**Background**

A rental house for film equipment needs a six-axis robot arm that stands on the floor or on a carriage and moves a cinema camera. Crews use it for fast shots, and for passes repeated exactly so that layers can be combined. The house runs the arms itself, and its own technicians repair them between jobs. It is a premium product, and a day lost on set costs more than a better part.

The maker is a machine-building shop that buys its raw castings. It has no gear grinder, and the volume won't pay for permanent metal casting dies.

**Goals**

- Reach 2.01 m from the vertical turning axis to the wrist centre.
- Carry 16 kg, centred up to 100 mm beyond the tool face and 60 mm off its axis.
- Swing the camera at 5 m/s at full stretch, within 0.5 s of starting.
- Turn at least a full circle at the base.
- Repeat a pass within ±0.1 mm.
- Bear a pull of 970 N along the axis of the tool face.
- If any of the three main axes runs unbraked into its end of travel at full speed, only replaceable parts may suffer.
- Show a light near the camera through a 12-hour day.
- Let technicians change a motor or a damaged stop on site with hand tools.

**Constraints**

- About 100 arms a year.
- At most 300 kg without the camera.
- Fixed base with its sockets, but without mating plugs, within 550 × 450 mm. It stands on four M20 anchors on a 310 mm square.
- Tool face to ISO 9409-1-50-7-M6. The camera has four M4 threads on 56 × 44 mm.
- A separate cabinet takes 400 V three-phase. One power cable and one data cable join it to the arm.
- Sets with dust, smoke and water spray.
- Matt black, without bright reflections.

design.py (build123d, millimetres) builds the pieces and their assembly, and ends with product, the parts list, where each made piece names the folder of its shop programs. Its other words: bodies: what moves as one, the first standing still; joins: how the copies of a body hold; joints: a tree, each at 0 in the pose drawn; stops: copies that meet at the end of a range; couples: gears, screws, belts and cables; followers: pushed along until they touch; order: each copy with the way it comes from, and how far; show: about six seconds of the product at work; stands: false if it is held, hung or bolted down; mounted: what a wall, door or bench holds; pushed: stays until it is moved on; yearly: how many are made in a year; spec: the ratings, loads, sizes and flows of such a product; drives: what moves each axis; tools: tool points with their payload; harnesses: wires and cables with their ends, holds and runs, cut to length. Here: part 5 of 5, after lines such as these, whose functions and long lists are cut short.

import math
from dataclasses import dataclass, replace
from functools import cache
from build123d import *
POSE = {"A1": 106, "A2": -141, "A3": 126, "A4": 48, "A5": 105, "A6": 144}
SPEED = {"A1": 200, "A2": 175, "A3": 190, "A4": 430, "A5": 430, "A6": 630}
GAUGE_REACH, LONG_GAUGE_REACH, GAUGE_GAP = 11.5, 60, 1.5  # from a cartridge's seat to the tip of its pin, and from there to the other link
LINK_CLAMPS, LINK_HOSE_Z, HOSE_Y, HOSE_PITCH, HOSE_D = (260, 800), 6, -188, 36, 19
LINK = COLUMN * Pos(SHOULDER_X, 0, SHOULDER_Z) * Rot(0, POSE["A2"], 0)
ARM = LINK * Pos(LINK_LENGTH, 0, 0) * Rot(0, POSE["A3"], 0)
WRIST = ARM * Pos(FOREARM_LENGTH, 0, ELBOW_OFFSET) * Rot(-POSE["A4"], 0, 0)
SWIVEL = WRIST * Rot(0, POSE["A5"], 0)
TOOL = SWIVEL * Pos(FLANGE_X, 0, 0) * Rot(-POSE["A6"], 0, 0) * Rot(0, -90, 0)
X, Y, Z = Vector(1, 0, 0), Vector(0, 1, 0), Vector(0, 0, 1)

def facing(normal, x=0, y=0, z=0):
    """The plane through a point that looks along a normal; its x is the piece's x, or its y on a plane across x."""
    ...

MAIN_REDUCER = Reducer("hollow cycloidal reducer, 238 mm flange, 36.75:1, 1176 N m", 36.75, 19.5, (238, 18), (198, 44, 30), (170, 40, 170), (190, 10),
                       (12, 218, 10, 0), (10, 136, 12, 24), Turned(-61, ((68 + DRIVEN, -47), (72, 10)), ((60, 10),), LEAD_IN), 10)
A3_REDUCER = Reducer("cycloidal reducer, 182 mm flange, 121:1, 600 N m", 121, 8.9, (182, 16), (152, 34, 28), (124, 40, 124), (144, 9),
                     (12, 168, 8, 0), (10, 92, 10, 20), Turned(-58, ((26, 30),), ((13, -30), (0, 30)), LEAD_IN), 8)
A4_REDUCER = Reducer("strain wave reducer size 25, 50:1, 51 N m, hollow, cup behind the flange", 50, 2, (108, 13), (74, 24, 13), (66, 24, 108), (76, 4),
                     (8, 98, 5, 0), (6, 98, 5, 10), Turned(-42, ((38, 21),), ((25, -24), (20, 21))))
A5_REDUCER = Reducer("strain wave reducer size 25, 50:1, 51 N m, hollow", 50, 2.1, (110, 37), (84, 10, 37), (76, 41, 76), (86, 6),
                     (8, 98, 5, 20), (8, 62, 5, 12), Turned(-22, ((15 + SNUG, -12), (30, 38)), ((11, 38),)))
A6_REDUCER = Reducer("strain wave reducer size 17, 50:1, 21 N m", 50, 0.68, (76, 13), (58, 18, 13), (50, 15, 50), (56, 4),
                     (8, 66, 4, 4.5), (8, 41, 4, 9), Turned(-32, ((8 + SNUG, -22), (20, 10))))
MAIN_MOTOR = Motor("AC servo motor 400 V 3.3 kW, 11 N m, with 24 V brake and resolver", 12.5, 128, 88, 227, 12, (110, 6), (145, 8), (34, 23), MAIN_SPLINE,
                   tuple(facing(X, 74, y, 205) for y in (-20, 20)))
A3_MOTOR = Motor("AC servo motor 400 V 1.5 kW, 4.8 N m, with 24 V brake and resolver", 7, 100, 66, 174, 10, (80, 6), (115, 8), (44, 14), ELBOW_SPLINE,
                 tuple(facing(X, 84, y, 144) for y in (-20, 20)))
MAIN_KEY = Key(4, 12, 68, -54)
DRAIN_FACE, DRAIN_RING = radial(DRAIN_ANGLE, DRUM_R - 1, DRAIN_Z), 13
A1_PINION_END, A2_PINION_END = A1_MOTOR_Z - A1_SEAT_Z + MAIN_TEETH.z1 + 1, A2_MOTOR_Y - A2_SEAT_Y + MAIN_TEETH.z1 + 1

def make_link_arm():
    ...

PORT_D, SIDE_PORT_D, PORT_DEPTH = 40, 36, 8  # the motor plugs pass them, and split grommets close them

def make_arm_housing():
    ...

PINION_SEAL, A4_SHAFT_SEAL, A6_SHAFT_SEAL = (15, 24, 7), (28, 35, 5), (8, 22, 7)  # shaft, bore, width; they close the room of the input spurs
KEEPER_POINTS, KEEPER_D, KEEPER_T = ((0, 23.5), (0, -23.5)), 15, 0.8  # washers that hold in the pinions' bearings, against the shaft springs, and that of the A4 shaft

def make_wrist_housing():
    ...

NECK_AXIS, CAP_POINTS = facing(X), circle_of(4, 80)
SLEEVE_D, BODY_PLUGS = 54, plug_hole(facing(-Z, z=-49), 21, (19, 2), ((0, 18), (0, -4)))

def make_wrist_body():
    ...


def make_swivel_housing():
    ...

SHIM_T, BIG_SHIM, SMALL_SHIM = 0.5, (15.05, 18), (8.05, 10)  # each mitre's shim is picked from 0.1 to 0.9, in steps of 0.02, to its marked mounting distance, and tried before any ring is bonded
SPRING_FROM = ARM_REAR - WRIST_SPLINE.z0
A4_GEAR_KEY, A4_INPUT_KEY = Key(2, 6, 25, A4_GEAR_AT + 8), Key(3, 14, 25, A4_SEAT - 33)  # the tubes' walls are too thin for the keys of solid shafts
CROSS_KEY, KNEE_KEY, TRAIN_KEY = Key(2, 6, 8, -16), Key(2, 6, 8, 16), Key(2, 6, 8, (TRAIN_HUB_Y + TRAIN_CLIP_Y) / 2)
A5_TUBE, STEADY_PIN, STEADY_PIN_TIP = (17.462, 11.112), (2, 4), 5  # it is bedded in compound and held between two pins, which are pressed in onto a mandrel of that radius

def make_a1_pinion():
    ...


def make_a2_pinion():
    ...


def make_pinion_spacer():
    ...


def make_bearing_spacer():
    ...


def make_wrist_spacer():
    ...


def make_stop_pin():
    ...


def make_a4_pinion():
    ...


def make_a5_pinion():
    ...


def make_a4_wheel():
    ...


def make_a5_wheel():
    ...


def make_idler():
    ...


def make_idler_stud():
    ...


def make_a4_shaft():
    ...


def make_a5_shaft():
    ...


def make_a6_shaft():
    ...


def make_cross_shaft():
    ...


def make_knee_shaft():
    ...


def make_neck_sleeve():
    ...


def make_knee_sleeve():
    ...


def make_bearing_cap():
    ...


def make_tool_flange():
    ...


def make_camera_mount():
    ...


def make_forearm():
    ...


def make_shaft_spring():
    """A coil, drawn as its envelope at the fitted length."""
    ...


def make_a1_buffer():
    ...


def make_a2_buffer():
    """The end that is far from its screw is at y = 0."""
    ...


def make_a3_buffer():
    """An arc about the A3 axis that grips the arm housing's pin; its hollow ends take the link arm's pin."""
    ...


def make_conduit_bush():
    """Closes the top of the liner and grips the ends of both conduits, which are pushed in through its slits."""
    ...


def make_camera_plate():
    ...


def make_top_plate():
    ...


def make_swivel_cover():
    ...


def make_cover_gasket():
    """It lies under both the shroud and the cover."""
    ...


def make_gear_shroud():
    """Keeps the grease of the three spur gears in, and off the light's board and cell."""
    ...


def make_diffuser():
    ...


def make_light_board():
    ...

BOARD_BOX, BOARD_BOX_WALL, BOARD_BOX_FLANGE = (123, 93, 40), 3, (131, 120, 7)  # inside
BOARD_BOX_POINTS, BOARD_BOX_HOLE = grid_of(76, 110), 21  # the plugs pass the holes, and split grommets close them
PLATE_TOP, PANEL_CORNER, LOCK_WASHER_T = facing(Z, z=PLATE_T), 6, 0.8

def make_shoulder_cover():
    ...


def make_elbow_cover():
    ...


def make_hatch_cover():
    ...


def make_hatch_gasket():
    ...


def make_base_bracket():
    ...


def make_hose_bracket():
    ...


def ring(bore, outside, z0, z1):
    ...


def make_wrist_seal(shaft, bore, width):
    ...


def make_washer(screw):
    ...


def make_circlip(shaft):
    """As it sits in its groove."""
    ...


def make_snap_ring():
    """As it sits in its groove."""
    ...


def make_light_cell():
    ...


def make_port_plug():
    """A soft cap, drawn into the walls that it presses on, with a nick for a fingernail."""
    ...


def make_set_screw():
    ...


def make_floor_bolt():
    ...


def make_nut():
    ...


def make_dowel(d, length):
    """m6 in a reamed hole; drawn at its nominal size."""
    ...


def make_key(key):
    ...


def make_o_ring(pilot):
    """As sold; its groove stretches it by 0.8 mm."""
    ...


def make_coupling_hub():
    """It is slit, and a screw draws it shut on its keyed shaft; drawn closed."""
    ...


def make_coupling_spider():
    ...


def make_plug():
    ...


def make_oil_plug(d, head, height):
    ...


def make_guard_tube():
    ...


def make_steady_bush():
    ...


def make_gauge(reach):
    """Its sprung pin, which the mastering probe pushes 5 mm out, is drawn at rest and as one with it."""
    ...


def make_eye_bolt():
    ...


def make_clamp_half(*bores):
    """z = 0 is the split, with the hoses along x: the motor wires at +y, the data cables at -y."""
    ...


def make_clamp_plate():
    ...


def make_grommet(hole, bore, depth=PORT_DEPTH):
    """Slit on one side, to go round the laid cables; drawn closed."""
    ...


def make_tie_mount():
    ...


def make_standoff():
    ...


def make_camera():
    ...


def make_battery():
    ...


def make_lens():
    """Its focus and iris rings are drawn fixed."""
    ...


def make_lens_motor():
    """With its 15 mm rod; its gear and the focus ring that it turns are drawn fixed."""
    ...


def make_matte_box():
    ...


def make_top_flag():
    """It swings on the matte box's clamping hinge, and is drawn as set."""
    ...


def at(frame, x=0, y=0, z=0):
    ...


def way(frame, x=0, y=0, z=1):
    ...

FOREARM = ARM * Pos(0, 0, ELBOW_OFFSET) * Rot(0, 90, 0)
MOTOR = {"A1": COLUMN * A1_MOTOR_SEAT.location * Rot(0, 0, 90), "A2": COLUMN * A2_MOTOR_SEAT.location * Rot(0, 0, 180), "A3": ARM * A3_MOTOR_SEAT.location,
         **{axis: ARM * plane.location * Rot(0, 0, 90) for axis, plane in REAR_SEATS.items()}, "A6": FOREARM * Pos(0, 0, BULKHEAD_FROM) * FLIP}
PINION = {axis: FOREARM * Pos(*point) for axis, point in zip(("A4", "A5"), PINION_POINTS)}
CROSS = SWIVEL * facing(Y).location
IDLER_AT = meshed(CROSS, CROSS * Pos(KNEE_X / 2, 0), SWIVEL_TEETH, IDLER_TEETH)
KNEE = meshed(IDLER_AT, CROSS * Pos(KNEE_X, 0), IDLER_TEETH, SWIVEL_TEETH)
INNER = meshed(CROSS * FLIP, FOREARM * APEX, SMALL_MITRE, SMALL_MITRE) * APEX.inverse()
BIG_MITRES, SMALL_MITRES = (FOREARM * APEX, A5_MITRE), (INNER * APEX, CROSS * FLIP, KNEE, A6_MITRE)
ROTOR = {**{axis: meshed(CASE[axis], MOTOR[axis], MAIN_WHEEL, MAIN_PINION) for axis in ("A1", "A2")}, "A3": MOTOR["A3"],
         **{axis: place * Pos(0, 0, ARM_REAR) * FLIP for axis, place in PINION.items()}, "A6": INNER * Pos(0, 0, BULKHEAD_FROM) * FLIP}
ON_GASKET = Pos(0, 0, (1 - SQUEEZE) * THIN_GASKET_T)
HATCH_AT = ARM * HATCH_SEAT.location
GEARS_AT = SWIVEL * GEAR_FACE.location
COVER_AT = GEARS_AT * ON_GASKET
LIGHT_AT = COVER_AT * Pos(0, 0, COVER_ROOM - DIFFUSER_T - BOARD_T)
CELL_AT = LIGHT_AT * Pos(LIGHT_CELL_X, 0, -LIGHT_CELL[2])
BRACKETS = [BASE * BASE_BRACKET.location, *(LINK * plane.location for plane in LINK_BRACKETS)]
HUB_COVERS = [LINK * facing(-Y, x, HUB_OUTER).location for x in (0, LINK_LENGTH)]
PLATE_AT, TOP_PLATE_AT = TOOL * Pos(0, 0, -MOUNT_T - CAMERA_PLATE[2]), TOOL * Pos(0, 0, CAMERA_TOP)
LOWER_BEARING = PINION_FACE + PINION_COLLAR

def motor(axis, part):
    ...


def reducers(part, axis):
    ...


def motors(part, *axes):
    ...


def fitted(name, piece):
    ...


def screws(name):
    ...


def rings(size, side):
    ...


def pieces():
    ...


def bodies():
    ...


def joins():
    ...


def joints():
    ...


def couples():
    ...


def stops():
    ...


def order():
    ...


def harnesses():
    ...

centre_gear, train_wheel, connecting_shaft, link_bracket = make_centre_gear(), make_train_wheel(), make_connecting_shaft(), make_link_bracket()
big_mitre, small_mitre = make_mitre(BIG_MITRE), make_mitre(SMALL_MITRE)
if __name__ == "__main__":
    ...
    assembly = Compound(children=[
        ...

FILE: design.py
        ROTOR["A1"] * make_a1_pinion(),  # A1 pinion-1
        ROTOR["A2"] * make_a2_pinion(),  # A2 pinion-1
        MOTOR["A1"] * Pos(0, 0, LOWER_BEARING + 15 - A1_PINION_END) * make_pinion_spacer(),  # Pinion spacer-1
        LINK * make_link_arm(),  # Link arm-1
        HUB_COVERS[0] * make_shoulder_cover(),  # Shoulder cover-1
        HUB_COVERS[1] * make_elbow_cover(),  # Elbow cover-1
        BRACKETS[0] * make_base_bracket(),  # Base bracket-1
        *[place * link_bracket for place in BRACKETS[1:]],  # Link bracket
        ARM * make_hose_bracket(),  # Hose bracket-1
        ARM * make_arm_housing(),  # Arm housing-1
        HATCH_AT * make_hatch_gasket(),  # Hatch gasket-1
        HATCH_AT * ON_GASKET * make_hatch_cover(),  # Hatch cover-1
        FOREARM * make_forearm(),  # Forearm-1
        FOREARM * make_wrist_housing(),  # Wrist housing-1
        *[place * connecting_shaft for place in PINION.values()],  # Connecting shaft
        *[place * Pos(0, 0, SPRING_FROM) * make_shaft_spring() for place in PINION.values()],  # Shaft spring
        PINION["A4"] * make_a4_pinion(),  # A4 pinion-1
        PINION["A5"] * make_a5_pinion(),  # A5 pinion-1
        FOREARM * make_a4_wheel(),  # A4 wheel-1
        FOREARM * make_a5_wheel(),  # A5 wheel-1
        FOREARM * make_a4_shaft(),  # A4 shaft-1
        FOREARM * make_a5_shaft(),  # A5 shaft-1
        INNER * make_a6_shaft(),  # A6 shaft-1
        *fitted("Coupling hub", make_coupling_hub()),  # Coupling hub
        *fitted("Coupling spider", make_coupling_spider()),  # Coupling spider
        WRIST * make_wrist_body(),  # Wrist body-1
        WRIST * NECK_AXIS.location * make_neck_sleeve(),  # Neck sleeve-1
        WRIST * facing(Y).location * make_bearing_cap(),  # Bearing cap-1
        *[place * big_mitre for place in BIG_MITRES],  # Big mitre
        *[place * small_mitre for place in SMALL_MITRES],  # Small mitre
        CROSS * make_cross_shaft(),  # Cross shaft-1
        SWIVEL * make_swivel_housing(),  # Swivel housing-1
        KNEE * make_knee_sleeve(),  # Knee sleeve-1
        KNEE * make_knee_shaft(),  # Knee shaft-1
        *[place * train_wheel for place in (CROSS, KNEE)],  # Train wheel
        IDLER_AT * make_idler(),  # Idler-1
        IDLER_AT * make_idler_stud(),  # Idler stud-1
        COVER_AT * make_gear_shroud(),  # Gear shroud-1
        GEARS_AT * make_cover_gasket(),  # Cover gasket-1
        COVER_AT * make_swivel_cover(),  # Swivel cover-1
        COVER_AT * make_diffuser(),  # Diffuser-1
        LIGHT_AT * make_light_board(),  # Light board-1
        CELL_AT * make_light_cell(),  # Light cell-1
        COVER_AT * make_port_plug(),  # Port plug-1
        TOOL * make_tool_flange(),  # Tool flange-1
        TOOL * make_camera_mount(),  # Camera mount-1
        PLATE_AT * make_camera_plate(),  # Camera plate-1
        TOP_PLATE_AT * make_top_plate(),  # Top plate-1
        TOOL * make_camera(),  # Camera-1
        TOOL * make_battery(),  # Battery-1
        TOOL * make_lens(),  # Lens-1
        TOOL * make_lens_motor(),  # Lens motor-1
        TOOL * make_matte_box(),  # Matte box-1
        TOOL * make_top_flag(),  # Top flag-1
        *reducers("case", "A1"),  # A1 reducer case
        *reducers("bearing", "A1"),  # A1 reducer bearing
        *reducers("seal", "A1"),  # A1 reducer seal
        *reducers("output", "A1"),  # A1 reducer output
        *reducers("input", "A1"),  # A1 reducer input
        *reducers("case", "A2"),  # A2 reducer case
        *reducers("bearing", "A2"),  # A2 reducer bearing
        *reducers("seal", "A2"),  # A2 reducer seal
        *reducers("output", "A2"),  # A2 reducer output
        *reducers("input", "A2"),  # A2 reducer input
        *reducers("case", "A3"),  # A3 reducer case
        *reducers("bearing", "A3"),  # A3 reducer bearing
        *reducers("seal", "A3"),  # A3 reducer seal
        *reducers("output", "A3"),  # A3 reducer output
        *reducers("input", "A3"),  # A3 reducer input
        *reducers("case", "A4"),  # A4 reducer case
        *reducers("bearing", "A4"),  # A4 reducer bearing
        *reducers("seal", "A4"),  # A4 reducer seal
        *reducers("output", "A4"),  # A4 reducer output
        *reducers("input", "A4"),  # A4 reducer input
        *reducers("case", "A5"),  # A5 reducer case
        *reducers("bearing", "A5"),  # A5 reducer bearing
        *reducers("seal", "A5"),  # A5 reducer seal
        *reducers("output", "A5"),  # A5 reducer output
        *reducers("input", "A5"),  # A5 reducer input
        *reducers("case", "A6"),  # A6 reducer case
        *reducers("bearing", "A6"),  # A6 reducer bearing
        *reducers("seal", "A6"),  # A6 reducer seal
        *reducers("output", "A6"),  # A6 reducer output
        *reducers("input", "A6"),  # A6 reducer input
        *motors("housing", "A1", "A2"),  # Main motor housing
        *motors("stator", "A1", "A2"),  # Main motor stator
        *motors("brake", "A1", "A2"),  # Main motor brake
        *motors("resolver", "A1", "A2"),  # Main motor resolver
        *motors("rotor", "A1", "A2"),  # Main motor rotor
        *motors("housing", "A3"),  # A3 motor housing
        *motors("stator", "A3"),  # A3 motor stator
        *motors("brake", "A3"),  # A3 motor brake
        *motors("resolver", "A3"),  # A3 motor resolver
        *motors("rotor", "A3"),  # A3 motor rotor
        *motors("housing", "A4", "A5"),  # Wrist motor housing
        *motors("stator", "A4", "A5"),  # Wrist motor stator
        *motors("brake", "A4", "A5"),  # Wrist motor brake
        *motors("resolver", "A4", "A5"),  # Wrist motor resolver
        *motors("rotor", "A4", "A5"),  # Wrist motor rotor
        *motors("housing", "A6"),  # A6 motor housing
        *motors("stator", "A6"),  # A6 motor stator
        *motors("brake", "A6"),  # A6 motor brake
        *motors("resolver", "A6"),  # A6 motor resolver
        *motors("rotor", "A6"),  # A6 motor rotor
        *rings("6205", "inner"),  # Bearing 6205 inner
        *rings("6205", "outer"),  # Bearing 6205 outer
        *rings("3205", "inner"),  # Bearing 3205 inner
        *rings("3205", "outer"),  # Bearing 3205 outer
        *rings("608", "inner"),  # Bearing 608 inner
        *rings("608", "outer"),  # Bearing 608 outer
        *rings("6805", "inner"),  # Bearing 6805 inner
        *rings("6805", "outer"),  # Bearing 6805 outer
        *rings("6702", "inner"),  # Bearing 6702 inner
        *rings("6702", "outer"),  # Bearing 6702 outer
        *rings("6802", "inner"),  # Bearing 6802 inner
        *rings("6802", "outer"),  # Bearing 6802 outer
        *rings("MR148", "inner"),  # Bearing MR148 inner
        *rings("MR148", "outer"),  # Bearing MR148 outer
        *rings("688", "inner"),  # Bearing 688 inner
        *rings("688", "outer"),  # Bearing 688 outer
        *fitted("Stop pin", make_stop_pin()),  # Stop pin
        *fitted("A1 buffer", make_a1_buffer()),  # A1 buffer
        *fitted("A2 buffer", make_a2_buffer()),  # A2 buffer
        *fitted("A3 buffer", make_a3_buffer()),  # A3 buffer
        *fitted("Wrist spacer", make_wrist_spacer()),  # Wrist spacer
        *fitted("Bearing spacer", make_bearing_spacer()),  # Bearing spacer
        *fitted("Guard tube", make_guard_tube()),  # Guard tube
        *fitted("Steady bush", make_steady_bush()),  # Steady bush
        *fitted("Keeper washer", ring(3.2, KEEPER_D, 0, KEEPER_T)),  # Keeper washer
        *fitted("Hub washer", make_washer(12)),  # Hub washer
        *fitted("Elbow washer", make_washer(10)),  # Elbow washer
        *fitted("Forearm washer", make_washer(8)),  # Forearm washer
        *fitted("A4 case washer", make_washer(5)),  # A4 case washer
        *fitted("Big shim", ring(*BIG_SHIM, 0, SHIM_T)),  # Big shim
        *fitted("Small shim", ring(*SMALL_SHIM, 0, SHIM_T)),  # Small shim
        *fitted("Big circlip", make_circlip(15)),  # Big circlip
        *fitted("Small circlip", make_circlip(8)),  # Small circlip
        *fitted("Pinion circlip", make_snap_ring()),  # Pinion circlip
        *fitted("Pinion seal", make_wrist_seal(*PINION_SEAL)),  # Pinion seal
        *fitted("A4 shaft seal", make_wrist_seal(*A4_SHAFT_SEAL)),  # A4 shaft seal
        *fitted("A6 shaft seal", make_wrist_seal(*A6_SHAFT_SEAL)),  # A6 shaft seal
        *fitted("Steady dowel", make_dowel(*STEADY_PIN)),  # Steady dowel
        *fitted("Earth star washer", ring(5.3, 10, 0, LOCK_WASHER_T)),  # Earth star washer
        *fitted("Clamp plate", make_clamp_plate()),  # Clamp plate
        *fitted("Cap O-ring", make_o_ring(SLEEVE_D)),  # Cap O-ring
        *fitted("Drain O-ring", make_o_ring(DRAIN_RING)),  # Drain O-ring
        *fitted("Set screw", make_set_screw()),  # Set screw
        *fitted("Long key", make_key(A4_INPUT_KEY)),  # Long key
        *fitted("Main key", make_key(MAIN_KEY)),  # Main key
        *fitted("Key", make_key(TRAIN_KEY)),  # Key
        *fitted("Main dowel", make_dowel(10, 20)),  # Main dowel
        *fitted("Elbow dowel", make_dowel(8, 20)),  # Elbow dowel
        *fitted("Flange dowel", make_dowel(6, 16)),  # Flange dowel
        *fitted("Main O-ring", make_o_ring(MAIN_REDUCER.body[0])),  # Main O-ring
        *fitted("A3 O-ring", make_o_ring(A3_REDUCER.body[0])),  # A3 O-ring
        *fitted("A4 O-ring", make_o_ring(A4_REDUCER.body[0])),  # A4 O-ring
        *fitted("A5 O-ring", make_o_ring(A5_REDUCER.body[0])),  # A5 O-ring
        *fitted("A6 O-ring", make_o_ring(A6_REDUCER.body[0])),  # A6 O-ring
        *fitted("Main motor O-ring", make_o_ring(MAIN_MOTOR.spigot[0])),  # Main motor O-ring
        *fitted("A3 motor O-ring", make_o_ring(A3_MOTOR.spigot[0])),  # A3 motor O-ring
        *fitted("Motor plug", make_plug()),  # Motor plug
        *fitted("Oil plug", make_oil_plug(18, 30, 7)),  # Oil plug
        *fitted("Small oil plug", make_oil_plug(10, 14, 3)),  # Small oil plug
        *fitted("Cable clamp half", make_clamp_half(13, 9)),  # Cable clamp half
        *fitted("Hose clamp half", make_clamp_half(HOSE_D, HOSE_D)),  # Hose clamp half
        *fitted("Nut", make_nut()),  # Nut
        *fitted("Inlet grommet", make_grommet(PORT_D, 28)),  # Inlet grommet
        *fitted("Side outlet grommet", make_grommet(SIDE_PORT_D, 18)),  # Side outlet grommet
        *fitted("Rear outlet grommet", make_grommet(PORT_D, 18)),  # Rear outlet grommet
        *fitted("Box grommet", make_grommet(BOARD_BOX_HOLE, 3, BOARD_BOX_WALL + 1)),  # Box grommet
        *fitted("Tie mount", make_tie_mount()),  # Tie mount

        *fitted("Conduit bush", make_conduit_bush()),  # Conduit bush
        *fitted("Standoff", make_standoff()),  # Standoff
        *fitted("Eye bolt", make_eye_bolt()),  # Eye bolt
        *fitted("Floor washer", make_washer(20)),  # Floor washer
        *fitted("Earth lock washer", ring(8.4, 15, 0, LOCK_WASHER_T)),  # Earth lock washer
        *fitted("Gauge cartridge", make_gauge(GAUGE_REACH)),  # Gauge cartridge
        *fitted("Long gauge cartridge", make_gauge(LONG_GAUGE_REACH)),  # Long gauge cartridge
        *fitted("Floor bolt", make_floor_bolt()),  # Floor bolt
        *screws("Guide screw"),  # Guide screw
        *screws("End screw"),  # End screw
        *screws("Buffer screw"),  # Buffer screw
        *screws("Cover screw"),  # Cover screw
        *screws("Panel screw"),  # Panel screw
        *screws("Socket screw"),  # Socket screw
        *screws("Board screw"),  # Board screw
        *screws("Box screw"),  # Box screw
        *screws("Earth screw"),  # Earth screw
        *screws("Keeper screw"),  # Keeper screw
        *screws("Earth bolt"),  # Earth bolt
        *screws("Bracket screw"),  # Bracket screw
        *screws("Clamp screw"),  # Clamp screw
        *screws("Main case screw"),  # Main case screw
        *screws("Main output screw"),  # Main output screw
        *screws("Main motor screw"),  # Main motor screw
        *screws("A3 case screw"),  # A3 case screw
        *screws("A3 output screw"),  # A3 output screw
        *screws("A3 motor screw"),  # A3 motor screw
        *screws("Wrist motor screw"),  # Wrist motor screw
        *screws("A6 motor screw"),  # A6 motor screw
        *screws("Forearm screw"),  # Forearm screw
        *screws("Tie screw"),  # Tie screw
        *screws("A4 case screw"),  # A4 case screw
        *screws("A4 output screw"),  # A4 output screw
        *screws("A5 case screw"),  # A5 case screw
        *screws("Cap screw"),  # Cap screw
        *screws("A5 output screw"),  # A5 output screw
        *screws("Shroud screw"),  # Shroud screw
        *screws("Swivel cover screw"),  # Swivel cover screw
        *screws("A6 case screw"),  # A6 case screw
        *screws("A6 output screw"),  # A6 output screw
        *screws("Mount screw"),  # Mount screw
        *screws("Plate screw"),  # Plate screw
        *screws("Camera screw"),  # Camera screw
    ])

TORQUE = {"A1": (1170, 2900), "A2": (1320, 3500), "A3": (490, 1400), "A4": (51, 127), "A5": (51, 127), "A6": (21, 44)}  # N m at the joint, rated and peak: motor or reducer, whichever gives less
PAYLOAD_KG, ARM_KG, RIG_KG = 16, 260, 5  # the rig's mass is an estimate

product = {
    "name": "Six-axis cinema arm, 2.01 m, 16 kg",
    "yearly": 100,
    "pieces": pieces(),
    "bodies": bodies(),
    "joins": joins(),
    "joints": joints(),
    "couples": couples(),
    "stops": stops(),
    "followers": [{"joint": "trailing stop", "between": ["Stop dog-1", "Column-1"], "pushed": True}],  # the dog on its buffer ends A1 just past 185 degrees
    "drives": [{"joint": axis, "by": [motor(axis, "stator"), motor(axis, "rotor")], "rated": rated, "peak": peak, "speed": SPEED[axis], "brake": True,
                **({"A5": {"with": "A4"}, "A6": {"with": "A5"}}.get(axis, {}))} for axis, (rated, peak) in TORQUE.items()],  # the A6 motor turns with A4 too
    "tools": [{"on": "Tool flange-1", "at": at(TOOL), "payload_kg": PAYLOAD_KG}],
    "harnesses": harnesses(),
    "order": order(),
    "show": [{"move": {"A1": -35, "A2": 45, "A3": -25, "A4": -48, "A5": -20, "A6": -144}, "seconds": 2},
             {"move": {"A1": -110, "A2": 95, "A3": -50, "A4": -48, "A5": -45, "A6": -70}, "seconds": 1.5},
             {"move": {"A1": -190, "A2": 50, "A3": -80, "A4": -20, "A5": 0, "A6": 10}, "seconds": 1.5},
             {"move": dict.fromkeys(POSE, 0), "seconds": 2}],
    "stands": False,
    "mounted": ["Base-1", *(f"Floor bolt-{k}" for k in range(1, 5))],
    "spec": {"grams": 1000 * (ARM_KG + RIG_KG), "volts": 400, "mates": [["Tool flange-1", "PCD 50"]],
             "loads": [{"on": "Tool flange-1", "newtons": 970, "way": way(TOOL, z=-1), "at": at(TOOL)}]},
}
